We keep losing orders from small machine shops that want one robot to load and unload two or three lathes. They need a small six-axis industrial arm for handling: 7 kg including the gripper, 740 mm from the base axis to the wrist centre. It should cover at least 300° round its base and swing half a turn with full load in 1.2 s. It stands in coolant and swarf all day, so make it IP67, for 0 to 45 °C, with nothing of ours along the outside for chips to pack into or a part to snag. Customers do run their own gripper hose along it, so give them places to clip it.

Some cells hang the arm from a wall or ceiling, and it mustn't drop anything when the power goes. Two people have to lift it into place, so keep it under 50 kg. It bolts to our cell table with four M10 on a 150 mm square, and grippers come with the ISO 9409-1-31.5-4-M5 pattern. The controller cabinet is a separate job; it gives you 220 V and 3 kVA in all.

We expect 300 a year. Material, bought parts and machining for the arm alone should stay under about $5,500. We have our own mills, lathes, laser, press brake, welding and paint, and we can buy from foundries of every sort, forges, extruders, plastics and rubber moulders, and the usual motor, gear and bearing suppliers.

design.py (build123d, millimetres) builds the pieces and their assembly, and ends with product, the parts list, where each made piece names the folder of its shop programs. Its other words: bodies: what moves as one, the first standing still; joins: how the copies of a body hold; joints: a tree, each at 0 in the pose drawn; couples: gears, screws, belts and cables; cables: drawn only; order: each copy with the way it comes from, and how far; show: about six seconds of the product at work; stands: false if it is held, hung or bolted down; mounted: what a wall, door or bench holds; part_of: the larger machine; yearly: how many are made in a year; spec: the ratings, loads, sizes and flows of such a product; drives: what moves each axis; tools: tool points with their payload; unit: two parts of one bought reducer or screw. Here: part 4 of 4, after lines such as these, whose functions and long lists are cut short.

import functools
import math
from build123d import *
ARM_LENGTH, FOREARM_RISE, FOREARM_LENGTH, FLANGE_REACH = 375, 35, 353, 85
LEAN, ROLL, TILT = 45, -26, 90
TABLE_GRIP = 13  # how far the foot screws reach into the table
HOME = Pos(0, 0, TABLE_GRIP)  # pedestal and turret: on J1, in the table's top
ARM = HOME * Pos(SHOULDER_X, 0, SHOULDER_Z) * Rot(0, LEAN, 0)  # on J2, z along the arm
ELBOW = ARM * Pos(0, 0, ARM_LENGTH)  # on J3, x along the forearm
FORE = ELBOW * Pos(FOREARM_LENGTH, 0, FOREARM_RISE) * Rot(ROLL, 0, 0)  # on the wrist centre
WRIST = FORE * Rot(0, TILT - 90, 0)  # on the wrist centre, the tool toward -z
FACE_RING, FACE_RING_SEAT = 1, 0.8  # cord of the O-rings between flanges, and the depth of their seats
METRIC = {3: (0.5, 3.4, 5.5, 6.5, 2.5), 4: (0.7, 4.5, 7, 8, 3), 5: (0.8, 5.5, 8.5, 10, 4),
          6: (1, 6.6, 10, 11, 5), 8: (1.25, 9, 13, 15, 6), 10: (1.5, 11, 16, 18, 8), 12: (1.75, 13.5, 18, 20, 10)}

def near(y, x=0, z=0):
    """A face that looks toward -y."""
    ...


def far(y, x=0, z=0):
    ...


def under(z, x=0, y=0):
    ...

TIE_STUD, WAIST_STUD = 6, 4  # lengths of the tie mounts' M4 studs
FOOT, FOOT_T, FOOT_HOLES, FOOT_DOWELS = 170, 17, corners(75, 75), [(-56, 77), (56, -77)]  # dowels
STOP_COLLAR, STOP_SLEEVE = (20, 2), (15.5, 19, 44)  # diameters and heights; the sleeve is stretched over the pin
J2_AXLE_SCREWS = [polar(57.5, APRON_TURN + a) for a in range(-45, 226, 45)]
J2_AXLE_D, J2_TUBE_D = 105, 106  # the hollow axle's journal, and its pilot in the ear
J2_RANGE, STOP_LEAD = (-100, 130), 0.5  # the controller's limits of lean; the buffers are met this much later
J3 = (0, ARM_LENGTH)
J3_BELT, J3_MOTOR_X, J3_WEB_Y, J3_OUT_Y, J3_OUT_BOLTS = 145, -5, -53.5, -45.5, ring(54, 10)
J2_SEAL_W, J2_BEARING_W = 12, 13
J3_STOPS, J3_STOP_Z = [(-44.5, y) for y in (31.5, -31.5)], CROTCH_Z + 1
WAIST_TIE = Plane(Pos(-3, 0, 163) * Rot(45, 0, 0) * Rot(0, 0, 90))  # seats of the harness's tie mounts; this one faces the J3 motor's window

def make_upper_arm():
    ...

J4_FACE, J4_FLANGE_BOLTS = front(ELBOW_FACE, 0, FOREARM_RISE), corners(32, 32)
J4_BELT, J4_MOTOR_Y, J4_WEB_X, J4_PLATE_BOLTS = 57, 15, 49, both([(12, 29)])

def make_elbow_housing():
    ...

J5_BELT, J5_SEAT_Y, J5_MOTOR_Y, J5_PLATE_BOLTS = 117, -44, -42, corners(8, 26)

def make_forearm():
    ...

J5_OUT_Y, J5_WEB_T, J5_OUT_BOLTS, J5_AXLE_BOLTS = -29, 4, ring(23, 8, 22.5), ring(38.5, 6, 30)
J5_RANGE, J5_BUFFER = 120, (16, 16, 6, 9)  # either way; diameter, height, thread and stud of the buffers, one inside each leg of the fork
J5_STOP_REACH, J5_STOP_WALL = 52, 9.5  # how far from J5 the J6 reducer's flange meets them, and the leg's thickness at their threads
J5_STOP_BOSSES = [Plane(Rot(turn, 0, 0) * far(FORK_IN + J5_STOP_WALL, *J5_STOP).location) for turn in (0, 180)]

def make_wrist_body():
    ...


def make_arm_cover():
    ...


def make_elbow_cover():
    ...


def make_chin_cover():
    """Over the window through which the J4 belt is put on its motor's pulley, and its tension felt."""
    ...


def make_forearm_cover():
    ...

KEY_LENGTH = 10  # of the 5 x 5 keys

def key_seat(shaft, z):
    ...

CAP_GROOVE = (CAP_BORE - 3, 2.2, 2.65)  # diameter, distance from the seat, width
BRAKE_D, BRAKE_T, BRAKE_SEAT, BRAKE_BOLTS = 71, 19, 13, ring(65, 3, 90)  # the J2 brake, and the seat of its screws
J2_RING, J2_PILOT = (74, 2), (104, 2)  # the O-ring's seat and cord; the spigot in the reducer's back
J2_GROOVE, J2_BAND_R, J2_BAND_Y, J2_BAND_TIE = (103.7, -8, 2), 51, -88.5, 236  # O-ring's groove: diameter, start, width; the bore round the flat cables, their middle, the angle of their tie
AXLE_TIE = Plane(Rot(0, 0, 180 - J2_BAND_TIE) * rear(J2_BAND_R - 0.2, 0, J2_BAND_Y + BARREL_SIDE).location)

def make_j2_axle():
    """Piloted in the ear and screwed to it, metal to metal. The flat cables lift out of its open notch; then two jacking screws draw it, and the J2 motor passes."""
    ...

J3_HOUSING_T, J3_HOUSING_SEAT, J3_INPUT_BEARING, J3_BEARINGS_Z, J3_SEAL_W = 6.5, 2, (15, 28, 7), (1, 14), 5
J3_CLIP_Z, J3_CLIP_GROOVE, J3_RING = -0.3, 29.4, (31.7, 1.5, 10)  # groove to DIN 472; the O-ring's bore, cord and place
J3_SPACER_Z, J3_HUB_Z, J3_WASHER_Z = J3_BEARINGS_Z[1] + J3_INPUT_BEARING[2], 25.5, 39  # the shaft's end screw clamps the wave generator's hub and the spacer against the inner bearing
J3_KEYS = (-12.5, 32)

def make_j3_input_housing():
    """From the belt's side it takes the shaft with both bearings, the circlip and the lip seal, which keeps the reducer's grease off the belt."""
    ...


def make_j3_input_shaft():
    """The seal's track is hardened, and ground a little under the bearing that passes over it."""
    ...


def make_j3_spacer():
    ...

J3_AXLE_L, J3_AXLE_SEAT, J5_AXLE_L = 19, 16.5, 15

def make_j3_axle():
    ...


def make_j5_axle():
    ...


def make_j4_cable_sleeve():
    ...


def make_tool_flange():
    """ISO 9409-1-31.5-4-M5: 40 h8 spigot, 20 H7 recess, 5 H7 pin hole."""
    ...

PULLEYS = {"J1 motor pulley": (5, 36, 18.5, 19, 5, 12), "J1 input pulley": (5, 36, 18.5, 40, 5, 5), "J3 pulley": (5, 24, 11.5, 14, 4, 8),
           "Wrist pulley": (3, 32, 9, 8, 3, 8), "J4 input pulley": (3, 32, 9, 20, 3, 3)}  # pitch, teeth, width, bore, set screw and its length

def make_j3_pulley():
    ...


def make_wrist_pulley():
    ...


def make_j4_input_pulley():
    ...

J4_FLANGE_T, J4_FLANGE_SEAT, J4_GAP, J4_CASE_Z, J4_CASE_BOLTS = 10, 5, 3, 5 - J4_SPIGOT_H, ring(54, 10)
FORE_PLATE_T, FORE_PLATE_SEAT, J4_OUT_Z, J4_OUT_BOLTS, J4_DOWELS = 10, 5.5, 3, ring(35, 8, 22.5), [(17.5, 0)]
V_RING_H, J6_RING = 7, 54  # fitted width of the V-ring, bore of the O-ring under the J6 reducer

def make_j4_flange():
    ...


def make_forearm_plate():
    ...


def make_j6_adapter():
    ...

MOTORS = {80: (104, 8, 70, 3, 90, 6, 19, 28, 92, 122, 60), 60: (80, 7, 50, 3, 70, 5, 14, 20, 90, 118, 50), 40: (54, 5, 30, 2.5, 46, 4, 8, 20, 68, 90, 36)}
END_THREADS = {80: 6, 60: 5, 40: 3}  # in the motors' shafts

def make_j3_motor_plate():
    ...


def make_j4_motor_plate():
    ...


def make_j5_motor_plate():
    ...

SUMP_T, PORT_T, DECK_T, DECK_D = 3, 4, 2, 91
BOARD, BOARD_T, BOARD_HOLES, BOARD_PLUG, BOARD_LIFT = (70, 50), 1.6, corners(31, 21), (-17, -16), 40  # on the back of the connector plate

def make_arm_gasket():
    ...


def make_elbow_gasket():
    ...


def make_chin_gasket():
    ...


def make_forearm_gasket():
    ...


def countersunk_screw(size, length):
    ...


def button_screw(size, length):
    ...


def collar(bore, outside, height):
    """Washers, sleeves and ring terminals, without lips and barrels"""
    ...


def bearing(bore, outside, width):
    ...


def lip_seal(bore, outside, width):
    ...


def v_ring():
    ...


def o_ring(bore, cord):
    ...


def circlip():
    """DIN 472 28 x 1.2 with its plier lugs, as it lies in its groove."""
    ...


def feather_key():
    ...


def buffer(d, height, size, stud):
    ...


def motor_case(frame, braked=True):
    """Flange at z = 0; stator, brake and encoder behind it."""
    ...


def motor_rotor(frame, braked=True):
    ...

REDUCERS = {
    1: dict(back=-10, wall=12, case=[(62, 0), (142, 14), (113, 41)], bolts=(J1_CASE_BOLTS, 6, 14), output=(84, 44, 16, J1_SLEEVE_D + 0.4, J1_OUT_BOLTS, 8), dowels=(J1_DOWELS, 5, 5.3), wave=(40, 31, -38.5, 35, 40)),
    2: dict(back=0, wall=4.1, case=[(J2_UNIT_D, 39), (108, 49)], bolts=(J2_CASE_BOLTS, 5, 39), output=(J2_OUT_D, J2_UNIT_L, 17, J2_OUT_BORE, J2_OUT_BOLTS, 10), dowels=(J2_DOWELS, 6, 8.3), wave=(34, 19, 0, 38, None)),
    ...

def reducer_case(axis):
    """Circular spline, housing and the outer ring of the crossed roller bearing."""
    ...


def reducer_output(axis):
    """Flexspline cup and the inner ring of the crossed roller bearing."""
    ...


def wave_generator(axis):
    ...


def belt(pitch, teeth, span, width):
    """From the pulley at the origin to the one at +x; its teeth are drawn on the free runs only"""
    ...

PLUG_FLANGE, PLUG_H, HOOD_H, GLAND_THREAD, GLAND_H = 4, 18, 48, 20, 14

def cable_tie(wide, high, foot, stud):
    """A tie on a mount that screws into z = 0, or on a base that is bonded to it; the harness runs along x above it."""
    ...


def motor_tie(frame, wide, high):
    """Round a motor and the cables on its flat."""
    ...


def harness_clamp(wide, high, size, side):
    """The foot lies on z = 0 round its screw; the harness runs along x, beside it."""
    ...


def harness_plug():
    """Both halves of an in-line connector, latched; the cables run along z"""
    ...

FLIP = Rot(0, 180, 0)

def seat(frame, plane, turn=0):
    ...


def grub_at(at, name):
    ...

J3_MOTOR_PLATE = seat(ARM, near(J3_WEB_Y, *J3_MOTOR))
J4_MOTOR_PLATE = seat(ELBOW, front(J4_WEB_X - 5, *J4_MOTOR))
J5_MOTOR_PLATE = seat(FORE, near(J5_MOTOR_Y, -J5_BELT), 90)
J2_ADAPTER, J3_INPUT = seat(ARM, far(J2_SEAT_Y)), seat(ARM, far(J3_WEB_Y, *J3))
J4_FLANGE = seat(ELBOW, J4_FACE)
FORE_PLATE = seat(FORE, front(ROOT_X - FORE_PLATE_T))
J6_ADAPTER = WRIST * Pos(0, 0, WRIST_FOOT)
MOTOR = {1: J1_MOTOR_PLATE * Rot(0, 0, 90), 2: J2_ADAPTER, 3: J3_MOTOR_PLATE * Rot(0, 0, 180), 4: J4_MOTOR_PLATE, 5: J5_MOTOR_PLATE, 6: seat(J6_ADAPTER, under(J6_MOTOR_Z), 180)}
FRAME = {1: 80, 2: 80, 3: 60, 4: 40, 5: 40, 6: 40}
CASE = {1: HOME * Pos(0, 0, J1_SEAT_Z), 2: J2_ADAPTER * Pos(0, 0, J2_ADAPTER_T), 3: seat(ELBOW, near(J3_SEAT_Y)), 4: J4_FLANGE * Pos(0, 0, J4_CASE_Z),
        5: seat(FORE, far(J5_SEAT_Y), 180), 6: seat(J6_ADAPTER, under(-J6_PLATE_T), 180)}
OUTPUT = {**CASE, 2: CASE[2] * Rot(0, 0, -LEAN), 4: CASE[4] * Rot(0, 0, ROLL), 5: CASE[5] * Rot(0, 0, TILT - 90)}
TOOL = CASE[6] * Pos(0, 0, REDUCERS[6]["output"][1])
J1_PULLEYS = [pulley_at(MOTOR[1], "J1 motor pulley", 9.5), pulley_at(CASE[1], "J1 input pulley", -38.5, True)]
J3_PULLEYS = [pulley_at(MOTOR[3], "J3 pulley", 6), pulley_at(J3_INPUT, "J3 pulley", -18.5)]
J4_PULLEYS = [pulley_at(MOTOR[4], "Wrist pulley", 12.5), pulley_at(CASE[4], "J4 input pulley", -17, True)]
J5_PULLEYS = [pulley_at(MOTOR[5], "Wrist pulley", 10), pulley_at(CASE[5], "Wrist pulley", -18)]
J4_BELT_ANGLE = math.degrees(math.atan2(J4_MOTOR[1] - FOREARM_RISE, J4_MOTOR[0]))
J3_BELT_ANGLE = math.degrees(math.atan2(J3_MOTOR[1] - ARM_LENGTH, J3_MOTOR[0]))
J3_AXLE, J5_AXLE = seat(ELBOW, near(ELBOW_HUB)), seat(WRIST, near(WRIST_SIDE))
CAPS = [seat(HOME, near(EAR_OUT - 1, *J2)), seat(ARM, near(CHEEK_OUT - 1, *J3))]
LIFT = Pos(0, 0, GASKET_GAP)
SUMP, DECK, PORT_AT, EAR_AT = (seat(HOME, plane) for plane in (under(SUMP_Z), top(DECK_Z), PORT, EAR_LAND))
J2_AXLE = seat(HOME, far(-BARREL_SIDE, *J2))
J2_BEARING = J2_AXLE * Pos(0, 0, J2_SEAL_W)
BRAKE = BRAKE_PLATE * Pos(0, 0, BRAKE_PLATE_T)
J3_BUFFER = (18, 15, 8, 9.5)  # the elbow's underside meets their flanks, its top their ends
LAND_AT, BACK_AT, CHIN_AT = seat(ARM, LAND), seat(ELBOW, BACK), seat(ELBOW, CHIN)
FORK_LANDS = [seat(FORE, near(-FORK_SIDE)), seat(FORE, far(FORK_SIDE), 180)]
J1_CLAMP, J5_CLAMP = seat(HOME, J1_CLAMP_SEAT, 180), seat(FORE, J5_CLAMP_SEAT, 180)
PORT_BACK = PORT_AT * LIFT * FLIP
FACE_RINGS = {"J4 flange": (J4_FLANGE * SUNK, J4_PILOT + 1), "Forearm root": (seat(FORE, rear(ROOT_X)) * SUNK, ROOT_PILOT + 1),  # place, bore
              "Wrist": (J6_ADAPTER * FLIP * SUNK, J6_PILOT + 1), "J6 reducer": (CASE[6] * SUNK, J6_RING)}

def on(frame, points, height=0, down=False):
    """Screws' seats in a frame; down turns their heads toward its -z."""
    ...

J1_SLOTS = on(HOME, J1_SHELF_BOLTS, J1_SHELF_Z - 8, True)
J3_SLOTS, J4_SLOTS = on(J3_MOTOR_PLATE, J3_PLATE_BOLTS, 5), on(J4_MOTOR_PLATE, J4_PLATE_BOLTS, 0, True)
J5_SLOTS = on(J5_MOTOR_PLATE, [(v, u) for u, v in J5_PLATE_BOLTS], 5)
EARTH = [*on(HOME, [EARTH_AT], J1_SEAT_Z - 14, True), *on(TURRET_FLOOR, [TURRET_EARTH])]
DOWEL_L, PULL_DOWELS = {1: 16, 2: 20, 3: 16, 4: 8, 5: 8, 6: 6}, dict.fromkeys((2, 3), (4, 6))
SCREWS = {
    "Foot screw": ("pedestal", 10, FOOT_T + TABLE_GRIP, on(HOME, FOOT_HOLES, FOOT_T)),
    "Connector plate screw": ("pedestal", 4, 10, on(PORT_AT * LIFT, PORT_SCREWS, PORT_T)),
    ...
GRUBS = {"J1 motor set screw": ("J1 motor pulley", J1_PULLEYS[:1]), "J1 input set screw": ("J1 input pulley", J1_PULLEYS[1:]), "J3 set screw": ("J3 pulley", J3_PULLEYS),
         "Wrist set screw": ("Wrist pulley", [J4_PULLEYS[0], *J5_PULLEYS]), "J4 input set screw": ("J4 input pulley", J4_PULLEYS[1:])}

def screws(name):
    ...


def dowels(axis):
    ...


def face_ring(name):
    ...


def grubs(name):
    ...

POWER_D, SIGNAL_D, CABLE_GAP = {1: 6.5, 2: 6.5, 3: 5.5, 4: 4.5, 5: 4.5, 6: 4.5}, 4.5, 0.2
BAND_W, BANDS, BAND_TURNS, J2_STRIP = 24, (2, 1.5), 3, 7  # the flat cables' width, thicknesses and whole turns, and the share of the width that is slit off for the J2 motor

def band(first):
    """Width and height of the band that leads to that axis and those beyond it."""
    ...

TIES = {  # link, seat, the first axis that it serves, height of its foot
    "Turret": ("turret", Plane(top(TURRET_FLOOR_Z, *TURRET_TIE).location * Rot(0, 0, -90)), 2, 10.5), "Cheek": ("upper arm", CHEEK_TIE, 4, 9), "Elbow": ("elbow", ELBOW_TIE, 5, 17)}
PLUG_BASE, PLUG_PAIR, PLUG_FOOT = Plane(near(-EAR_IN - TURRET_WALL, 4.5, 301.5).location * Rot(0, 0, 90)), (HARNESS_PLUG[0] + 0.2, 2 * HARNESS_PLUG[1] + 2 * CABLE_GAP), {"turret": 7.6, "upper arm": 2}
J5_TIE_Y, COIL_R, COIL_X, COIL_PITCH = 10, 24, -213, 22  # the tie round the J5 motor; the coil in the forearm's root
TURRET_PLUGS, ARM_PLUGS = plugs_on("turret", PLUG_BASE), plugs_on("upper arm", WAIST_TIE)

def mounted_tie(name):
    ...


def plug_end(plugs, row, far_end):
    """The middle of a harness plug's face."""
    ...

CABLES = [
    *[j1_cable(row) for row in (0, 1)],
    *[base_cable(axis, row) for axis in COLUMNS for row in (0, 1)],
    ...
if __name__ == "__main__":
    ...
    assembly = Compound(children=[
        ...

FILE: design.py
        J2_AXLE * make_j2_axle(),  # J2 axle-1
        *[at * countersunk_screw(3, 12) for at in on(EAR_AT, J2_AXLE_SCREWS)],  # J2 axle screw
        J2_AXLE * Pos(0, 0, J2_GROOVE[1] - J2_GROOVE[2] / 2) * o_ring(103.5, 1.5),  # J2 axle O-ring-1
        J2_BEARING * bearing(J2_AXLE_D, 130, J2_BEARING_W)[0],  # J2 bearing inner ring-1
        J2_BEARING * bearing(J2_AXLE_D, 130, J2_BEARING_W)[1],  # J2 bearing outer ring-1
        J2_BEARING * FLIP * lip_seal(J2_AXLE_D, 130, J2_SEAL_W),  # J2 lip seal-1

        # upper arm and J3
        ARM * make_upper_arm(),  # Upper arm-1
        LAND_AT * make_arm_gasket(),  # Arm gasket-1
        LAND_AT * LIFT * make_arm_cover(),  # Arm cover-1
        *screws("Arm cover screw"),  # Arm cover screw
        MOTOR[3] * motor_case(60),  # J3 motor-1
        MOTOR[3] * motor_rotor(60),  # J3 motor rotor-1
        J3_MOTOR_PLATE * make_j3_motor_plate(),  # J3 motor plate-1
        *screws("J3 motor screw"),  # J3 motor screw
        *[at * collar(4.3, 9, 0.8) for at in J3_SLOTS],  # J3 slide washer
        *screws("J3 slide screw"),  # J3 slide screw
        *[at * make_j3_pulley() for at in J3_PULLEYS],  # J3 pulley
        *grubs("J3 set screw"),  # J3 set screw
        seat(ARM, near(J3_WEB_Y - 7.75, *J3), J3_BELT_ANGLE) * belt(5, 24, J3_BELT, 9),  # J3 belt-1
        J3_INPUT * make_j3_input_housing(),  # J3 input housing-1
        J3_INPUT * make_j3_input_shaft(),  # J3 input shaft-1
        *[J3_INPUT * key_seat(14, z).location * feather_key() for z in J3_KEYS],  # J3 key
        *[J3_INPUT * Pos(0, 0, z) * bearing(*J3_INPUT_BEARING)[0] for z in J3_BEARINGS_Z],  # J3 input bearing inner ring
        *[J3_INPUT * Pos(0, 0, z) * bearing(*J3_INPUT_BEARING)[1] for z in J3_BEARINGS_Z],  # J3 input bearing outer ring
        J3_INPUT * Pos(0, 0, J3_CLIP_Z + 0.05) * circlip(),  # J3 circlip-1
        J3_INPUT * Pos(0, 0, J3_SEAL_W - J3_HOUSING_T) * FLIP * lip_seal(*J3_INPUT_BEARING[:2], J3_SEAL_W),  # J3 input seal-1
        J3_INPUT * Pos(0, 0, J3_RING[2] + 1) * o_ring(*J3_RING[:2]),  # J3 input O-ring-1
        J3_INPUT * Pos(0, 0, J3_SPACER_Z) * make_j3_spacer(),  # J3 spacer-1
        J3_INPUT * Pos(0, 0, J3_WASHER_Z) * collar(5.5, 18, 2),  # J3 shaft washer-1
        *screws("J3 shaft screw"),  # J3 shaft screw
        *dowels(3),  # J3 dowel
        *[at * buffer(*J3_BUFFER) for at in on(ARM, J3_STOPS, J3_STOP_Z)],  # J3 stop buffer
        *screws("J3 output screw"),  # J3 output screw
        CASE[3] * reducer_case(3),  # J3 circular spline-1
        OUTPUT[3] * reducer_output(3),  # J3 flexspline-1
        CASE[3] * wave_generator(3),  # J3 wave generator-1
        *screws("J3 case screw"),  # J3 case screw
        J3_AXLE * make_j3_axle(),  # J3 axle-1
        *screws("J3 axle screw"),  # J3 axle screw
        J3_AXLE * Pos(0, 0, -16) * bearing(50, 65, 7)[0],  # J3 bearing inner ring-1
        J3_AXLE * Pos(0, 0, -16) * bearing(50, 65, 7)[1],  # J3 bearing outer ring-1
        J3_AXLE * Pos(0, 0, -2.3) * FLIP * lip_seal(50, 62, 5),  # J3 lip seal-1
        # elbow and J4
        ELBOW * make_elbow_housing(),  # Elbow housing-1
        BACK_AT * make_elbow_gasket(),  # Elbow gasket-1
        BACK_AT * LIFT * make_elbow_cover(),  # Elbow cover-1
        *screws("Elbow cover screw"),  # Elbow cover screw
        CHIN_AT * make_chin_gasket(),  # Chin gasket-1
        CHIN_AT * LIFT * make_chin_cover(),  # Chin cover-1
        *screws("Chin cover screw"),  # Chin cover screw
        MOTOR[4] * motor_case(40),  # J4 motor-1
        MOTOR[4] * motor_rotor(40),  # J4 motor rotor-1
        J4_MOTOR_PLATE * make_j4_motor_plate(),  # J4 motor plate-1
        *screws("J4 motor screw"),  # J4 motor screw
        *[at * collar(4.3, 9, 0.8) for at in J4_SLOTS],  # J4 slide washer
        *screws("J4 slide screw"),  # J4 slide screw
        *[at * make_wrist_pulley() for at in (J4_PULLEYS[0], *J5_PULLEYS)],  # Wrist pulley
        *grubs("Wrist set screw"),  # Wrist set screw
        J4_PULLEYS[1] * make_j4_input_pulley(),  # J4 input pulley-1
        *grubs("J4 input set screw"),  # J4 input set screw
        CASE[4] * Pos(0, 0, -15.75) * Rot(0, 0, J4_BELT_ANGLE) * belt(3, 32, J4_BELT, 6),  # J4 belt-1
        J4_FLANGE * make_j4_flange(),  # J4 flange-1
        *screws("J4 flange screw"),  # J4 flange screw
        face_ring("J4 flange"),  # J4 flange O-ring-1
        CASE[4] * reducer_case(4),  # J4 circular spline-1
        OUTPUT[4] * reducer_output(4),  # J4 flexspline-1
        CASE[4] * wave_generator(4),  # J4 wave generator-1
        *screws("J4 case screw"),  # J4 case screw
        J4_FLANGE * Pos(0, 0, J4_FLANGE_T + J4_GAP - V_RING_H) * v_ring(),  # J4 V-ring seal-1
        # forearm and J5
        FORE_PLATE * make_forearm_plate(),  # Forearm plate-1
        *dowels(4),  # J4 dowel
        *screws("J4 output screw"),  # J4 output screw
        FORE_PLATE * under(FORE_PLATE_T).location * make_j4_cable_sleeve(),  # J4 cable sleeve-1
        *screws("J4 sleeve screw"),  # J4 sleeve screw
        face_ring("Forearm root"),  # Forearm root O-ring-1
        FORE * make_forearm(),  # Forearm-1
        *screws("Forearm root screw"),  # Forearm root screw
        *[at * make_forearm_gasket() for at in FORK_LANDS],  # Forearm gasket
        *[at * LIFT * make_forearm_cover() for at in FORK_LANDS],  # Forearm cover
        *screws("Forearm cover screw"),  # Forearm cover screw
        *screws("Fork end screw"),  # Fork end screw
        MOTOR[5] * motor_case(40),  # J5 motor-1
        MOTOR[5] * motor_rotor(40),  # J5 motor rotor-1
        J5_MOTOR_PLATE * make_j5_motor_plate(),  # J5 motor plate-1
        *screws("J5 motor screw"),  # J5 motor screw
        *[at * collar(4.3, 9, 0.8) for at in J5_SLOTS],  # J5 slide washer
        *screws("J5 slide screw"),  # J5 slide screw
        J5_PULLEYS[0] * Rot(0, 0, -90) * Pos(0, 0, 2) * belt(3, 32, J5_BELT, 6),  # J5 belt-1
        CASE[5] * reducer_case(5),  # J5 circular spline-1
        OUTPUT[5] * reducer_output(5),  # J5 flexspline-1
        CASE[5] * wave_generator(5),  # J5 wave generator-1
        *screws("J5 case screw"),  # J5 case screw
        *[at * button_screw(4, 10) for at in on(seat(WRIST, far(J5_OUT_Y + J5_WEB_T)), J5_OUT_BOLTS)],  # J5 output screw
        J5_AXLE * make_j5_axle(),  # J5 axle-1
        *[at * countersunk_screw(3, 20) for at in on(J5_AXLE, J5_AXLE_BOLTS, -J5_AXLE_L, True)],  # J5 axle screw
        *dowels(5),  # J5 dowel
        J5_AXLE * Pos(0, 0, -13) * bearing(45, 58, 7)[0],  # J5 bearing inner ring-1
        J5_AXLE * Pos(0, 0, -13) * bearing(45, 58, 7)[1],  # J5 bearing outer ring-1
        J5_AXLE * Pos(0, 0, -1.3) * FLIP * lip_seal(45, 55, 4),  # J5 lip seal-1
        *[seat(FORE, boss.offset(-J5_STOP_WALL)) * FLIP * buffer(*J5_BUFFER) for boss in J5_STOP_BOSSES],  # J5 stop buffer
        # wrist and J6
        WRIST * make_wrist_body(),  # Wrist body-1
        J6_ADAPTER * make_j6_adapter(),  # J6 adapter-1
        face_ring("Wrist"),  # Wrist O-ring-1
        face_ring("J6 reducer"),  # J6 reducer O-ring-1
        MOTOR[6] * motor_case(40),  # J6 motor-1
        MOTOR[6] * motor_rotor(40),  # J6 motor rotor-1
        *screws("J6 motor screw"),  # J6 motor screw
        *screws("J6 shaft screw"),  # J6 shaft screw
        CASE[6] * reducer_case(6),  # J6 circular spline-1
        OUTPUT[6] * reducer_output(6),  # J6 flexspline-1
        CASE[6] * wave_generator(6),  # J6 wave generator-1
        *screws("J6 case screw"),  # J6 case screw
        TOOL * make_tool_flange(),  # Tool flange-1
        *dowels(6),  # J6 dowel
        *screws("Tool flange screw"),  # Tool flange screw
        # harness
        J1_CLAMP * harness_clamp(*band(2)[::-1], 4, 11.5),  # J1 harness clamp-1
        *screws("J1 clamp screw"),  # J1 clamp screw
        mounted_tie("Turret"),  # Turret cable tie-1
        plug_end(TURRET_PLUGS, 0, False) * harness_plug(),  # Harness power plug-1
        plug_end(TURRET_PLUGS, 1, False) * harness_plug(),  # Harness signal plug-1
        seat(HOME, PLUG_BASE) * cable_tie(*PLUG_PAIR, PLUG_FOOT["turret"], 0),  # Ear cable tie-1
        J2_AXLE * AXLE_TIE.location * cable_tie(BAND_W, sum(BANDS), 1.4, 0),  # Axle cable tie-1
        *[MOTOR[2] * Pos(0, 0, z) * motor_tie(80, BAND_W, sum(BANDS)) for z in (-55, -28)],  # J2 motor cable tie
        plug_end(ARM_PLUGS, 0, False) * harness_plug(),  # Harness power plug-2
        plug_end(ARM_PLUGS, 1, False) * harness_plug(),  # Harness signal plug-2
        seat(ARM, WAIST_TIE) * cable_tie(*PLUG_PAIR, PLUG_FOOT["upper arm"], WAIST_STUD),  # Waist cable tie-1
        mounted_tie("Cheek"),  # Cheek cable tie-1
        mounted_tie("Elbow"),  # Elbow cable tie-1
        MOTOR[5] * Pos(0, 0, J5_MOTOR_Y - J5_TIE_Y) * motor_tie(40, *band(5)),  # J5 motor cable tie-1
        MOTOR[6] * Pos(0, 0, -54.5) * motor_tie(40, band(6)[1], SIGNAL_D + CABLE_GAP),  # J6 motor cable tie-1
        J5_CLAMP * harness_clamp(*band(6)[::-1], 3, 10.5),  # J5 harness clamp-1
        *screws("J5 clamp screw"),  # J5 clamp screw
    ])


# ================================================================ the product
ORANGE = "#f08c0c paint"
IRON, A356, AL, C45, STEEL, S355, NBR, POM = "cast iron", "aluminium A356", "aluminium 6061-T6", "steel C45", "mild steel S235", "structural steel S355", "rubber NBR", "acetal (POM)"
MADE = {
    "Pedestal": (IRON, ORANGE),
    **dict.fromkeys(["Turret", "Upper arm", "Elbow housing", "Forearm", "Wrist body", "Shoulder cover", "Arm cover", "Elbow cover", "Chin cover", "Forearm cover"], (A356, ORANGE)),
    "Round cap": (AL, ORANGE), "J2 axle": (C45, ORANGE), "J1 stop pin": (S355, ORANGE), "J1 seal ring": (C45, "blackened steel"), "J3 spacer": (C45, "blackened steel"),
    **dict.fromkeys(["J2 front buffer", "J2 rear buffer"], (NBR, "#d9780a rubber")),  # 90 Shore A
    "Deck plate": (STEEL, ORANGE), "Connector plate": (STEEL, ORANGE),
    **dict.fromkeys(["J4 flange", "Forearm plate", "J6 adapter", "J3 input housing", *PULLEYS], (AL, "aluminium")),
    **dict.fromkeys(["Tool flange", "J2 centring flange", "J2 motor adapter", "J2 brake shaft", "J3 axle", "J5 axle", "J3 input shaft"], (C45, "blackened steel")),
    **dict.fromkeys(["Bottom plate", "J2 brake plate", "J1 motor plate", "J3 motor plate", "J4 motor plate", "J5 motor plate"], (STEEL, "zinc steel")),
    **dict.fromkeys(["J1 cable sleeve", "J4 cable sleeve"], (POM, "white plastic")),
    **{f"{place} gasket": (NBR, "#8a4a08 rubber")
       for place in ("Bottom", "Connector", "Plug", "Deck", "Shoulder", "Arm", "Elbow", "Chin", "Forearm")},
    "Battery board": ("FR4", "green")}
PAINTED_OVER = [*(f"{place} cover screw" for place in ("Shoulder", "Arm", "Elbow", "Chin", "Forearm")), "Fork end screw", "Deck screw"]

SERVOS = {80: ("750 W 2.39 N m", "3.2 N m", 2900), 60: ("400 W 1.27 N m", "1.5 N m", 1500), 40: ("100 W 0.32 N m", "0.32 N m", 620)}
BRAKE_GRAMS = 420  # that of J2
# The ranges are the controller's; stops lie just beyond those of J1, J2, J3 and J5. Their buffers and the J1 pin are renewed after a crash at speed.
# Rated and peak are no more than the reducer's (185 and 398 N m at J2, 24 and 51 at J5), nor than 0.7 of the geared motor's.
# axis: link, the link that it moves, reducer size, ratio, grams, range from the pose, rated and peak N m, degrees a second
AXES = {1: ("pedestal", "turret", "32 hollow", 100, 3600, (-170, 170), 137, 333, 250),
        2: ("turret", "upper arm", "40 flat", 100, 3600, (J2_RANGE[0] - LEAN, J2_RANGE[1] - LEAN), 137, 333, 220),
        3: ("upper arm", "elbow", "25", 80, 1400, (-190, 65), 63, 137, 270),
        4: ("elbow", "forearm", "17 hollow", 80, 560, (-180 - ROLL, 180 - ROLL), 18, 43, 330),
        5: ("forearm", "wrist", "20 flat", 80, 440, (-J5_RANGE - TILT, J5_RANGE - TILT), 18, 43, 330),
        6: ("wrist", "flange", "14", 50, 520, (-360, 360), 5.4, 18, 550)}
BELTED = {1: ("J1 motor pulley-1", "J1 input pulley-1"), 3: ("J3 pulley-1", "J3 pulley-2"), 4: ("Wrist pulley-1", "J4 input pulley-1"), 5: ("Wrist pulley-2", "Wrist pulley-3")}


def xyz(at, *point):
    return [round(v, 3) for v in (at * Pos(*point or (0, 0, 0))).position]


def way(at, *direction):
    return [round(v, 5) for v in (at * Pos(*direction or (0, 0, 1))).position - at.position]


def bought(name, finish, grams, material="steel", **more):
    return {"bought": name, "finish": finish, "material": material, "grams": grams, **more}


def threads(points, size, z0, z1, male=False):
    return [{"male": male, "d": size, "pitch": METRIC[size][0], "from": [u, v, z0], "to": [u, v, z1]} for u, v in points]


def gland_thread(z0, z1, male):
    return [{"male": male, "d": GLAND_THREAD, "pitch": 1.5, "from": [0, 0, z0], "to": [0, 0, z1]}]


def drive_pieces(n):
    size, ratio, grams = AXES[n][2:5]
    rating, brake, mass = SERVOS[FRAME[n]]
    mass -= 600 * (n == 2)  # it has no brake
    servo = f"AC servo motor {rating} 3000 rpm (5000 at most) 220 V, {FRAME[n]} frame, with PTC thermal protector{f', 24 V brake {brake}' * (n != 2)} and 23-bit multi-turn encoder"
    gear = f"strain wave reducer size {size}, {ratio}:1, with crossed roller output bearing{', input shaft in two ball bearings' * bool(REDUCERS[n]['wave'][4])} and shaft seals{', housed to drawing' * (n != 2)}"
    _, face, thick, _, points, bolt = REDUCERS[n]["output"]
    end, reach = END_THREADS[FRAME[n]], MOTORS[FRAME[n]][7]
    return {f"J{n} motor": bought(servo, "black paint", 0.75 * mass), f"J{n} motor rotor": bought(servo, "steel", 0.25 * mass, threads=threads([(0, 0)], end, reach, reach - 2.5 * end)),
            f"J{n} circular spline": bought(gear, "#15161a paint" if n == 6 else "steel", 0.65 * grams, threads=threads(J4_CASE_BOLTS, 3, 0, 8) if n == 4 else []),
            f"J{n} flexspline": bought(gear, "steel", 0.2 * grams, threads=threads(points, bolt, face, face - thick + 0.6)),
            f"J{n} wave generator": bought(gear, "steel", 0.15 * grams)}


PIECES = {
    **{name: {"folder": name.lower().replace(" ", "_"), "material": material, "finish": finish} for name, (material, finish) in MADE.items()},
    **{name: {"bought": f"ISO4762 M{size}x{length}", "finish": ORANGE if name in PAINTED_OVER else "blackened steel"} for name, (_, size, length, _) in SCREWS.items()},
    **{name: {"bought": "ISO4026 M{}x{}".format(*PULLEYS[wheel][4:])} for name, (wheel, _) in GRUBS.items()},
    **{name: piece for n in AXES for name, piece in drive_pieces(n).items()},
    "Foot screw": {"bought": f"ISO4762 M10x{FOOT_T + TABLE_GRIP}", "finish": "blackened steel", "hosted": True},
    "Bottom screw": {"bought": "ISO10642 M3x10"}, "J5 axle screw": {"bought": "ISO10642 M3x20"}, "J2 axle screw": {"bought": "ISO10642 M3x12"}, "J2 brake plate screw": {"bought": "ISO10642 M3x8"},
    "J5 output screw": {"bought": "ISO7380 M4x10"},
    **{f"J{n} dowel": {"bought": f"ISO2338 {REDUCERS[n]['dowels'][1]}x{length}"} for n, length in DOWEL_L.items() if n not in PULL_DOWELS},
    **{f"J{n} dowel": bought(f"pull dowel ISO 8735 {REDUCERS[n]['dowels'][1]}x{DOWEL_L[n]}, hardened, ground to h7, with M{size} thread", "steel", 0.19 * DOWEL_L[n])
       for n, (size, _) in PULL_DOWELS.items()},
    **{f"J2 brake{part}": bought(f"flat spring-applied brake {SERVOS[80][1]} 24 V 0.5 A, {BRAKE_D} x {BRAKE_T}", "steel", share * BRAKE_GRAMS) for part, share in (("", 0.88), (" rotor", 0.12))},
    "J2 buffer washer": {"bought": "ISO7089 M4"}, "J3 shaft washer": bought("washer ISO 7094 M5, 18 x 2", "zinc steel", 3.6),
    "J1 slide washer": {"bought": "ISO7089 M6"}, **{f"J{n} slide washer": {"bought": "ISO7089 M4"} for n in (3, 4, 5)},
    "Board spacer": bought(f"hexagon spacer M3x{BOARD_LIFT}, male and female", "zinc steel", 5.5, threads=threads([(0, 0)], 3, 0, -PORT_T, True) + threads([(0, 0)], 3, BOARD_LIFT, BOARD_LIFT - 7)),
    "Cable gland": bought("cable gland M20x1.5 IP68 with strain relief", "black plastic", 4, "PA6", threads=gland_thread(0, -6, True)),
    **{f"J{n} harness clamp": bought("cushioned steel cable clamp", "zinc steel", grams) for n, grams in ((1, 3.5), (5, 1.5))},
    **{f"J{n} motor cable tie": bought("cable tie 4.8 wide", "white plastic", grams, "PA6") for n, grams in ((2, 1.2), (5, 0.7), (6, 0.7))},
    **{f"{place} cable tie": bought("cable tie 4.8 wide on a screw-in mount M4", "white plastic", 0.8, "PA6", threads=threads([(0, 0)], 4, 0, -stud, True))
       for place, stud in (("Waist", WAIST_STUD), *((place, TIE_STUD) for place in TIES))},
    **{f"{place} cable tie": bought("cable tie 4.8 wide on a base 9 x 19 for epoxy", "white plastic", 0.6, "PA6") for place in ("Ear", "Axle")},
    **{f"Harness {use} plug": bought(f"keyed in-line connector pair with latch, {rating}", "black plastic", 8, "PA6-GF30 V0") for use, rating in (("power", "24 poles 8.5 A 600 V"), ("signal", "40 poles 3 A 250 V"))},
    **{name: bought("bonded sealing washer M4, steel with NBR lip", finish, 0.2) for name, finish in (("Sealing washer", ORANGE), ("Connector sealing washer", "zinc steel"))},
    "J3 circlip": bought("circlip for bores DIN 472 28x1.2", "blackened steel", 1.8, "spring steel", flexible=True),
    **{f"{name} O-ring": {"bought": f"ORING {bore}x{FACE_RING}"} for name, (_, bore) in FACE_RINGS.items()},
    "Earth terminal": bought("ring terminal M5", "tin", 0.5, "copper"),
    **{f"J{n} key": bought(f"parallel key DIN 6885 A 5x5x{KEY_LENGTH}", "steel", 2) for n in (2, 3)},
    "Cap O-ring": {"bought": f"ORING {CAP_GROOVE[0]}x2"}, "J2 axle O-ring": {"bought": "ORING 103.5x1.5"}, "J2 O-ring": {"bought": f"ORING {J2_RING[0] + 1}x{J2_RING[1]}"},
    "J3 input O-ring": {"bought": "ORING {}x{}".format(*J3_RING)},
    **{f"J{n} bearing {part} ring": bought(f"sealed ball bearing {name}", "steel", grams * share)
       for n, name, grams in ((2, "6821-2RS C3 105x130x13", 320), (3, "6810-2RS C3 50x65x7", 52), ("3 input", "6902-2RS 15x28x7", 16), (5, "6809-2RS C3 45x58x7", 40)) for part, share in (("inner", 0.35), ("outer", 0.65))},
    **{f"J{n} lip seal": bought(f"rotary shaft lip seal {size} NBR" + ", stainless spring" * (n > 2), "black rubber", grams, NBR)
       for n, size, grams in ((1, "140x155x10", 52), (2, "105x130x12", 60), (3, "50x62x5", 8), (5, "45x55x4", 5))},
    **{name: bought(f"rotary shaft lip seal {size} NBR", "black rubber", 4, NBR) for name, size in (("J2 brake shaft seal", "18x30x5"), ("J3 input seal", "15x28x5"))},
    "J4 V-ring seal": bought("V-ring seal VA-60 NBR", "black rubber", 6, NBR),
    **{f"J{n} belt": bought(f"timing belt HTD {size}", "black rubber", grams, "rubber CR") for n, size, grams in ((1, "325-5M-15", 19), (3, "410-5M-9", 14), (4, "210-3M-6", 3), (5, "330-3M-6", 5))},
    "J1 stop buffer": bought("polyurethane sleeve {}x{}x{}, 90 Shore A".format(*STOP_SLEEVE), "#d9780a rubber", 4.4, "TPU"),
    **{f"J{n} stop buffer": bought(f"polyurethane stop buffer {d}x{height}, {jacket} thick on a shouldered steel pin M{size}", ORANGE, grams, threads=threads([(0, 0)], size, 0, -stud, True))
       for n, (d, height, size, stud), jacket, grams in ((3, J3_BUFFER, "95 Shore A, 1.5", 24), (5, J5_BUFFER, "90 Shore A, 3", 13))},
    # The hoods belong to the cabinet's cables and latch on to the bases; pins and inserts are left out
    **{f"{use} connector{part}": bought(f"keyed heavy-duty connector 6B, {rating}, with latched hood", "grey paint", grams, "aluminium",
                                         threads=gland_thread(HOOD_H, HOOD_H - 8, False) if part else [])
       for use, rating in (("Power", "24 pins and earth 10 A 250 V"), ("Encoder", "50 pins 4 A 50 V")) for part, grams in (("", 150), (" hood", 170))}}


def many(name, count=None):
    return [f"{name}-{k + 1}" for k in range(count or len(SCREWS[name][3]))]


def one(*names):
    return [name if name.rpartition("-")[2].isdigit() else f"{name}-1" for name in names]


LINKS = {
    "pedestal": [],
    "turret": one("Turret", "J1 flexspline", "J1 dowel", "J1 seal ring", "J1 cable sleeve", "Deck gasket", "Deck plate", "J2 front buffer", "J2 rear buffer", *many("J2 buffer washer", 4),
                  "Shoulder gasket", "Shoulder cover", *many("Sealing washer", 13), "Earth terminal-2", "Round cap-1", "Cap O-ring-1", "J2 centring flange", "J2 flexspline", "J2 dowel",
                  "J2 brake shaft seal", "J2 brake plate", *many("J2 brake plate screw", 4), "J2 brake",
                  "J2 axle", *many("J2 axle screw", 7), "J2 axle O-ring", "J2 bearing inner ring", "Turret cable tie", "Ear cable tie", "Axle cable tie", "Harness power plug-1", "Harness signal plug-1"),
    "upper arm": one("Upper arm", "J2 circular spline", "J2 motor adapter", "J2 O-ring", "J2 motor", "J2 bearing outer ring", "J2 lip seal", "Arm gasket", "Arm cover", "Round cap-2", "Cap O-ring-2",
                     "J3 motor", "J3 motor plate", *many("J3 slide washer", 4), "J3 belt", "J3 input housing", "J3 circlip", "J3 input seal", "J3 input O-ring", *many("J3 input bearing outer ring", 2), "J3 flexspline", "J3 dowel",
                     "J3 bearing outer ring", "J3 lip seal", *many("J3 stop buffer", 2), *many("J2 motor cable tie", 2), "Harness power plug-2", "Harness signal plug-2", "Waist cable tie", "Cheek cable tie"),
    "elbow": one("Elbow housing", "J3 circular spline", "J3 axle", "J3 bearing inner ring", "Elbow gasket", "Elbow cover", "Chin gasket", "Chin cover", "J4 motor", "J4 motor plate", *many("J4 slide washer", 2),
                 "J4 belt", "J4 flange", "J4 flange O-ring", "J4 circular spline", "J4 V-ring seal", "Elbow cable tie"),
    "forearm": one("Forearm", "Forearm plate", "Forearm root O-ring", "J4 flexspline", "J4 dowel", "J4 cable sleeve", "J5 motor cable tie", *many("Forearm gasket", 2), *many("Forearm cover", 2), "J5 motor",
                   "J5 motor plate", *many("J5 slide washer", 4), "J5 belt", "J5 circular spline", "J5 bearing outer ring", "J5 lip seal", *many("J5 stop buffer", 2), "J5 harness clamp"),
    "wrist": one("Wrist body", "J5 flexspline", *many("J5 output screw", 8), *many("J5 dowel", 2), "J5 axle", *many("J5 axle screw", 6), "J5 bearing inner ring", "J6 adapter", "J6 motor", "J6 motor cable tie", "J6 circular spline",
                 "Wrist O-ring", "J6 reducer O-ring"),
    "flange": one("Tool flange", "J6 flexspline", "J6 dowel")}
ROTORS = {  # name: the link that carries it, its axis, copies
    "J1 motor": ("pedestal", MOTOR[1], one("J1 motor rotor", "J1 motor pulley", "J1 motor set screw")),
    "J1 input": ("pedestal", CASE[1], one("J1 wave generator", "J1 input pulley", "J1 input set screw")),
    "J2 input": ("upper arm", CASE[2], one("J2 motor rotor", "J2 wave generator", "J2 brake shaft", *many("J2 key", 2), "J2 brake rotor")),
    "J3 motor": ("upper arm", MOTOR[3], one("J3 motor rotor", "J3 pulley-1", "J3 set screw-1")),
    "J3 input": ("upper arm", J3_INPUT, one("J3 input shaft", "J3 spacer", "J3 shaft washer", "J3 wave generator", "J3 pulley-2", "J3 set screw-2", *many("J3 key", 2), *many("J3 input bearing inner ring", 2))),
    "J4 motor": ("elbow", MOTOR[4], one("J4 motor rotor", "Wrist pulley-1", "Wrist set screw-1")),
    "J4 input": ("elbow", CASE[4], one("J4 wave generator", "J4 input pulley", "J4 input set screw")),
    "J5 motor": ("forearm", MOTOR[5], one("J5 motor rotor", "Wrist pulley-2", "Wrist set screw-2")),
    "J5 input": ("forearm", CASE[5], one("J5 wave generator", "Wrist pulley-3", "Wrist set screw-3")),
    "J6 input": ("wrist", CASE[6], one("J6 motor rotor", "J6 wave generator"))}
JOINT_AT = {**CASE, 3: J3_INPUT}


def put(names, at, travel, *direction):
    """Comes in along the frame's z, or along a direction in that frame."""
    return {"put": one(*[names] if isinstance(names, str) else names), "from": way(at, *direction), "travel": travel}


def fit(group, at, travel, *direction):
    return {"put": [f"@{group}"], "from": way(at, *direction), "travel": travel}


def fasten(name, first=0, last=None):
    return put(many(name)[first:last], SCREWS[name][3][first], SCREWS[name][2] + 2)


def tuck(name, points, rise):
    """Screws under an overhang come in from the side."""
    return [{"put": [copy], "path": [way(at, 0, 0, rise), way(at, u, v, 0)]} for copy, at, (u, v) in zip(many(name), SCREWS[name][3], points)]


def lock(name, copy, at, wheel):
    return put(f"{name}-{copy}", grub_at(at, wheel), 20)

def motor_of(n):
    return one(f"J{n} motor", f"J{n} motor rotor")


def reducer_of(n):
    return one(f"J{n} circular spline", f"J{n} flexspline", f"J{n} wave generator")


def rings(name, copy=1):
    return [f"{name} inner ring-{copy}", f"{name} outer ring-{copy}"]


def motor_unit(n, wheel, grub, copy, at):
    return {"group": f"J{n} motor unit", "steps": [{"put": motor_of(n)}, put(f"J{n} motor plate", MOTOR[n], 32), fasten(f"J{n} motor screw"),
                                                  put(f"{wheel}-{copy}", MOTOR[n], 22), lock(grub, copy, at, wheel)]}


def slide(n, spots):
    return [put(many(f"J{n} slide washer", len(spots)), spots[0], 4), fasten(f"J{n} slide screw")]


def lay(n):
    return {"put": [f"J{n} belt-1"], "in_place": "threaded"}  # slid by hand over the pulleys' open ends, then tensioned by sliding the motor


def tie(*names):
    return [{"put": one(name), "in_place": "tied"} for name in names]


def cover(place, lid, at, copy=1):
    return [put(f"{place} gasket-{copy}", at, 12), put(f"{lid}-{copy}", at, 20)]


DOWN = (0, 0, -1)
# Every screw, set screw and buffer's stud is set with thread locker, the reducers' seats and the axles' flanges with flange sealant; neither is listed as a join
# The seam round the J2 axle's flange crosses the shoulder gasket on both sides of the hatch: it is filled flush with RTV silicone just before the gasket is laid
# The J3 and J5 lip seals are open toward the outside, so the axles enter them from the back and water presses their lips shut.
# The harness is drawn in link by link as the arm grows; its contacts are latched into their plugs after they have passed the J1 and J4 sleeves
# The J1 belt hangs on its motor's pulley, with the motor slid fully in. The reducer's pulley enters the loop with its open end, and the motor is drawn back with a spring gauge.
# The J4 belt goes in with the forearm, hanging on the input pulley; through the window in the elbow's chin it is wound on to the motor's pulley, and its tension is felt.
# The clock spring is wound, laid in the notch and plugged once the J2 axle is screwed home. The arm's plugs are mated through the J3 motor's window, and that motor's outside it.
ORDER = [
    {"put": ["Pedestal-1"]},
    motor_unit(1, "J1 motor pulley", "J1 motor set screw", 1, J1_PULLEYS[0]),
    {"put": ["@J1 motor unit"], "path": [[51, 0, 0], [0, 0, -175]]}, *slide(1, J1_SLOTS), lay(1),
    put("Earth terminal", EARTH[0], 175), fasten("Earth screw"),
    {"group": "J1 reducer", "steps": [{"put": reducer_of(1)}, put("J1 input pulley", HOME, 22, *DOWN), lock("J1 input set screw", 1, J1_PULLEYS[1], "J1 input pulley")]},
    fit("J1 reducer", HOME, 80), fasten("J1 case screw"), put("J1 lip seal", HOME, 25),
    {"group": "J1 stop", "steps": [{"put": ["J1 stop pin-1"]}, put("J1 stop buffer", HOME, 48)]}, fit("J1 stop", HOME, 55),
    {"group": "turret", "steps": [{"put": ["Turret-1"]}, put("J1 dowel", HOME, 36, *DOWN), put("J1 seal ring", HOME, 14, *DOWN)]},
    fit("turret", HOME, 40), fasten("J1 output screw"), put("J1 cable sleeve", HOME, 140), fasten("J1 sleeve screw"), put("Earth terminal-2", HOME, 40), fasten("Turret earth screw"),
    *tie("Turret cable tie"), *cover("Deck", "Deck plate", DECK), put(many("Sealing washer", 13)[8:], HOME, 6), fasten("Deck screw"),
    put(["J2 front buffer", "J2 rear buffer"], HOME, 22), put(many("J2 buffer washer", 4), HOME, 20), fasten("J2 buffer screw"),
    {"group": "upper arm", "steps": [{"put": ["Upper arm-1"]}, put("J2 motor adapter", CASE[2], 60), put("J2 O-ring", CASE[2], 55), put(reducer_of(2), CASE[2], 55), fasten("J2 case screw"),
                                     put(rings("J2 bearing"), CASE[2], 28, *DOWN), put("J2 lip seal", CASE[2], 15, *DOWN), put("J3 lip seal", ARM, 55, 0, 1, 0), put(rings("J3 bearing"), ARM, 45, 0, 1, 0),
                                     put(many("J3 stop buffer", 2), ARM, 12), *tie("Cheek cable tie")]},
    fit("upper arm", ARM, 180), put(motor_of(2), CASE[2], 140, *DOWN), fasten("J2 motor screw"), *tie(*many("J2 motor cable tie", 2)),
    {"group": "J2 axle", "steps": [{"put": ["J2 axle-1"]}, put("J2 axle O-ring", CASE[2], 40)]}, fit("J2 axle", CASE[2], 95, *DOWN), put(many("J2 axle screw", 7), EAR_AT, 14),
    *tie("Axle cable tie", "Ear cable tie", "Harness power plug-1", "Harness signal plug-1", "Waist cable tie", "Harness power plug-2", "Harness signal plug-2"),
    {"group": "brake shaft", "steps": [{"put": ["J2 brake shaft-1"]}, put("J2 key-1", CASE[2], 6, 0, 1, 0)]}, fit("brake shaft", CASE[2], 85), put("J2 shaft screw", CASE[2], 95), put("J2 dowel", CASE[2], 60),
    {"group": "centring flange", "steps": [{"put": ["J2 centring flange-1"]}, put("J2 brake shaft seal", BRAKE, 8)]}, fit("centring flange", BRAKE, 60), fasten("J2 output screw"),
    put("J2 brake plate", BRAKE, 30), put(many("J2 brake plate screw", 4), BRAKE, 32), {"put": ["J2 key-2"], "path": [way(CASE[2], 0, 6, 0), way(CASE[2], 0, 0, 25)]},
    put(["J2 brake", "J2 brake rotor"], BRAKE, 26), fasten("J2 brake screw"),
    {"group": "elbow", "steps": [{"put": ["Elbow housing-1"]}, *tie("Elbow cable tie"), put(reducer_of(3), CASE[3], 42), fasten("J3 case screw")]},
    fit("elbow", ARM, 150), put("J3 axle", J3_AXLE, 60, *DOWN), fasten("J3 axle screw"),
    {"group": "J3 input", "steps": [{"put": ["J3 input housing-1"]}, put("J3 input O-ring", J3_INPUT, 14),
                                    {"group": "J3 shaft", "steps": [{"put": ["J3 input shaft-1"]}, put(rings("J3 input bearing"), J3_INPUT, 28, *DOWN), put(rings("J3 input bearing", 2), J3_INPUT, 26)]},
                                    fit("J3 shaft", J3_INPUT, 48, *DOWN), put("J3 circlip", J3_INPUT, 22, *DOWN), put("J3 input seal", J3_INPUT, 20, *DOWN),
                                    put("J3 spacer", J3_INPUT, 20), put(many("J3 key", 2), J3_INPUT, 6, 0, 1, 0),
                                    put("J3 pulley-2", J3_INPUT, 14, *DOWN), lock("J3 set screw", 2, J3_PULLEYS[1], "J3 pulley")]},
    put("J3 dowel", J3_INPUT, 50, *DOWN), fit("J3 input", J3_INPUT, 80, *DOWN), fasten("J3 output screw"), put("J3 shaft washer", J3_INPUT, 110), fasten("J3 shaft screw"),
    motor_unit(3, "J3 pulley", "J3 set screw", 1, J3_PULLEYS[0]), fit("J3 motor unit", MOTOR[3], 140), *slide(3, J3_SLOTS), lay(3),
    motor_unit(4, "Wrist pulley", "Wrist set screw", 1, J4_PULLEYS[0]), fit("J4 motor unit", MOTOR[4], 140, *DOWN), *slide(4, J4_SLOTS),
    {"group": "forearm", "steps": [
        {"put": ["Forearm-1"]}, put("J5 lip seal", FORE, 18, 0, 1, 0), put(rings("J5 bearing"), FORE, 14, 0, 1, 0), put("J5 stop buffer-1", FORE, 12, 0, -1, 0), put("J5 stop buffer-2", FORE, 12, 0, 1, 0),
        {"group": "wrist body", "steps": [{"put": ["Wrist body-1"]}, put(many("J5 dowel", 2), CASE[5], 14, *DOWN)]}, fit("wrist body", FORE, 90, 1, 0, 0),
        put(reducer_of(5), CASE[5], 26, *DOWN), fasten("J5 case screw"), put(many("J5 output screw", 8), CASE[5], 12), put("J5 axle", J5_AXLE, 24, *DOWN), put(many("J5 axle screw", 6), J5_AXLE, 22, *DOWN),
        {"group": "J6 motor unit", "steps": [{"put": motor_of(6)}, put("J6 adapter", MOTOR[6], 24), fasten("J6 motor screw"), *tie("J6 motor cable tie")]},
        put("Wrist O-ring", CASE[6], 6), fit("J6 motor unit", MOTOR[6], 100), put("J6 reducer O-ring", CASE[6], 22), put(reducer_of(6), CASE[6], 16), fasten("J6 case screw"),
        put("J6 shaft screw", CASE[6], 32),
        {"group": "tool flange", "steps": [{"put": ["Tool flange-1"]}, put("J6 dowel", TOOL, 10, *DOWN)]}, fit("tool flange", TOOL, 14), fasten("Tool flange screw"),
        put("Wrist pulley-3", CASE[5], 12, *DOWN), lock("Wrist set screw", 3, J5_PULLEYS[1], "Wrist pulley"),
        motor_unit(5, "Wrist pulley", "Wrist set screw", 2, J5_PULLEYS[0]), fit("J5 motor unit", MOTOR[5], 110), *slide(5, J5_SLOTS), lay(5), *tie("J5 motor cable tie"),
        {"group": "J4 reducer", "steps": [{"put": reducer_of(4)}, {"group": "forearm plate", "steps": [{"put": ["Forearm plate-1"]}, put("J4 dowel", CASE[4], 12, *DOWN)]},
                                          fit("forearm plate", CASE[4], 8), fasten("J4 output screw"), put("J4 cable sleeve", CASE[4], 62), fasten("J4 sleeve screw")]},
        put("Forearm root O-ring", CASE[4], 6, *DOWN), fit("J4 reducer", CASE[4], 20, *DOWN), fasten("Forearm root screw"),
        put("J4 V-ring seal", CASE[4], 50, *DOWN), put("J4 flange", CASE[4], 50, *DOWN), fasten("J4 case screw"),
        put("J4 input pulley", CASE[4], 14, *DOWN), lock("J4 input set screw", 1, J4_PULLEYS[1], "J4 input pulley")]},
    put("J4 flange O-ring", CASE[4], 6), fit("forearm", CASE[4], 42), *tuck("J4 flange screw", J4_FLANGE_BOLTS, 20), lay(4),
    put("Chin gasket", CHIN_AT, 10), {"put": ["Chin cover-1"], "path": [way(CHIN_AT, 0, 0, 6), way(CHIN_AT, 0, -70, 0)]}, fasten("Chin cover screw"),
    put("J1 harness clamp", J1_CLAMP, 80), fasten("J1 clamp screw"), put("J5 harness clamp", J5_CLAMP, 12), fasten("J5 clamp screw"),
    *cover("Forearm", "Forearm cover", FORK_LANDS[0]), fasten("Forearm cover screw", 0, 4), fasten("Fork end screw"),
    *cover("Forearm", "Forearm cover", FORK_LANDS[1], 2), fasten("Forearm cover screw", 4),
    *cover("Elbow", "Elbow cover", BACK_AT), fasten("Elbow cover screw"), *cover("Arm", "Arm cover", LAND_AT), fasten("Arm cover screw"),
    *cover("Shoulder", "Shoulder cover", EAR_AT), put(many("Sealing washer", 8), EAR_AT, 12), fasten("Shoulder cover screw"),
    *[step for k, at in enumerate(CAPS, 1) for step in ({"group": f"cap {k}", "steps": [{"put": [f"Round cap-{k}"]}, put(f"Cap O-ring-{k}", at, 8)]}, fit(f"cap {k}", at, 12, *DOWN))],
    *cover("Bottom", "Bottom plate", SUMP), put(many("Bottom screw", 8), SUMP, 12),
    {"group": "connector plate", "steps": [{"put": ["Connector plate-1"]}, put(many("Board spacer", 4), PORT_BACK, 6), put("Battery board", PORT_BACK, 10), fasten("Board screw")]},
    put("Connector gasket", PORT_AT, 12), fit("connector plate", PORT_AT, 65), fasten("Connector plate screw"),
    put(many("Plug gasket", 2), PORT_AT, 10), put(["Power connector", "Power connector hood"], PORT_AT, 25), put(["Encoder connector", "Encoder connector hood"], PORT_AT, 25),
    put(many("Connector sealing washer", 8), PORT_AT, 6), fasten("Connector screw"), put(many("Cable gland", 2), PORT_AT, 10),
    *tuck("Foot screw", FOOT_HOLES, 36)]

PRESSED = [("J1 lip seal", "Pedestal"), ("J1 stop pin", "Pedestal"), ("J1 stop buffer", "J1 stop pin"), ("J2 lip seal", "Upper arm"), ("J2 bearing outer ring", "Upper arm"),
           ("Round cap-1", "Turret"), ("Round cap-2", "Upper arm"), ("J3 lip seal", "Upper arm"), ("J3 bearing outer ring", "Upper arm"),
           *[(copy, "J3 input shaft") for copy in many("J3 input bearing inner ring", 2)], ("J3 input seal", "J3 input housing"), ("J2 brake shaft seal", "J2 centring flange"),
           ("J1 dowel", "Turret"), ("J4 dowel", "Forearm plate"), ("J6 dowel", "Tool flange"), *[(copy, "Wrist body") for copy in many("J5 dowel", 2)],  # m6 in H7
           ("J4 V-ring seal", "J4 circular spline"),  # stretched over it
           ("J5 lip seal", "Forearm"), ("J5 bearing outer ring", "Forearm")]

product = {
    "name": "Six-axis industrial robot arm, 7 kg, 740 mm",
    "yearly": 300,
    "pieces": PIECES,
    "bodies": {body: copies + [c for name in SCREWS if SCREWS[name][0] == body for c in many(name)]
               for body, copies in {**LINKS, **{f"{name} shaft": row[2] for name, row in ROTORS.items()}}.items()},
    "joins": [*([*one(*pair), "press"] for pair in PRESSED), *([*one(*pair), "glue"] for pair in (("J1 seal ring", "Turret"), ("Ear cable tie", "Turret"), ("Axle cable tie", "J2 axle"))),
              *([*one(f"Harness {use} plug-{k}", f"{place} cable tie"), "tie"] for use in ("power", "signal") for k, place in ((1, "Ear"), (2, "Waist"))),
              *([*one(name, motor), "tie"] for name, motor in (("J2 motor cable tie-1", "J2 motor"), ("J2 motor cable tie-2", "J2 motor"), ("J5 motor cable tie", "J5 motor"), ("J6 motor cable tie", "J6 motor")))],
    "joints": [*({"name": f"J{n}", "type": "hinge", "on": row[0], "moves": row[1], "at": xyz(JOINT_AT[n]), "axis": way(JOINT_AT[n]), "range": list(row[5])} for n, row in AXES.items()),
               *({"name": name, "type": "hinge", "on": link, "moves": f"{name} shaft", "at": xyz(at), "axis": way(at)} for name, (link, at, _) in ROTORS.items())],
    "couples": [*({"follows": f"J{n} input", "drive": f"J{n}", "ratio": {2: row[3], 3: row[3] + 1}.get(n, -row[3]), "between": one(f"J{n} wave generator", f"J{n} circular spline" if n == 3 else f"J{n} flexspline"), "unit": True}
                  for n, row in AXES.items()),
                *({"follows": f"J{n} motor", "drive": f"J{n} input", "between": list(wheels), "belt": f"J{n} belt-1"} for n, wheels in BELTED.items())],
    "drives": [{"joint": f"J{n}", "by": motor_of(n), "rated": row[6], "peak": row[7], "speed": row[8], "brake": True} for n, row in AXES.items()],
    "tools": [{"on": "Tool flange-1", "at": xyz(WRIST, 0, 0, -FLANGE_REACH), "payload_kg": 7}],
    "cables": CABLES,
    "order": ORDER,
    "show": [{"move": {"J1": -50, "J2": 15, "J3": -5, "J4": 26, "J5": -55}, "seconds": 1.3},
             {"move": {"J2": -35, "J3": 0, "J5": -10, "J6": 90}, "seconds": 1},
             {"move": {"J1": 125, "J3": -35, "J4": 116, "J5": -30, "J6": -90}, "seconds": 1.6},
             {"move": {"J2": 15, "J3": -5, "J4": 26, "J5": -55, "J6": 0}, "seconds": 1.1},
             {"move": {"J1": 0, "J2": 0, "J3": 0, "J4": 0, "J5": 0}, "seconds": 1.4}],
    "stands": False,
    "part_of": "robot cell, whose table takes the foot screws",
    "mounted": ["Pedestal-1", *many("Foot screw")],
    "spec": {"grams": 45000, "volts": 220, "watts": 3000, "ip": 67, "celsius": [0, 45], "mates": [["Tool flange-1", "PCD 31.5"], ["Pedestal-1", "holes 150"]]}}
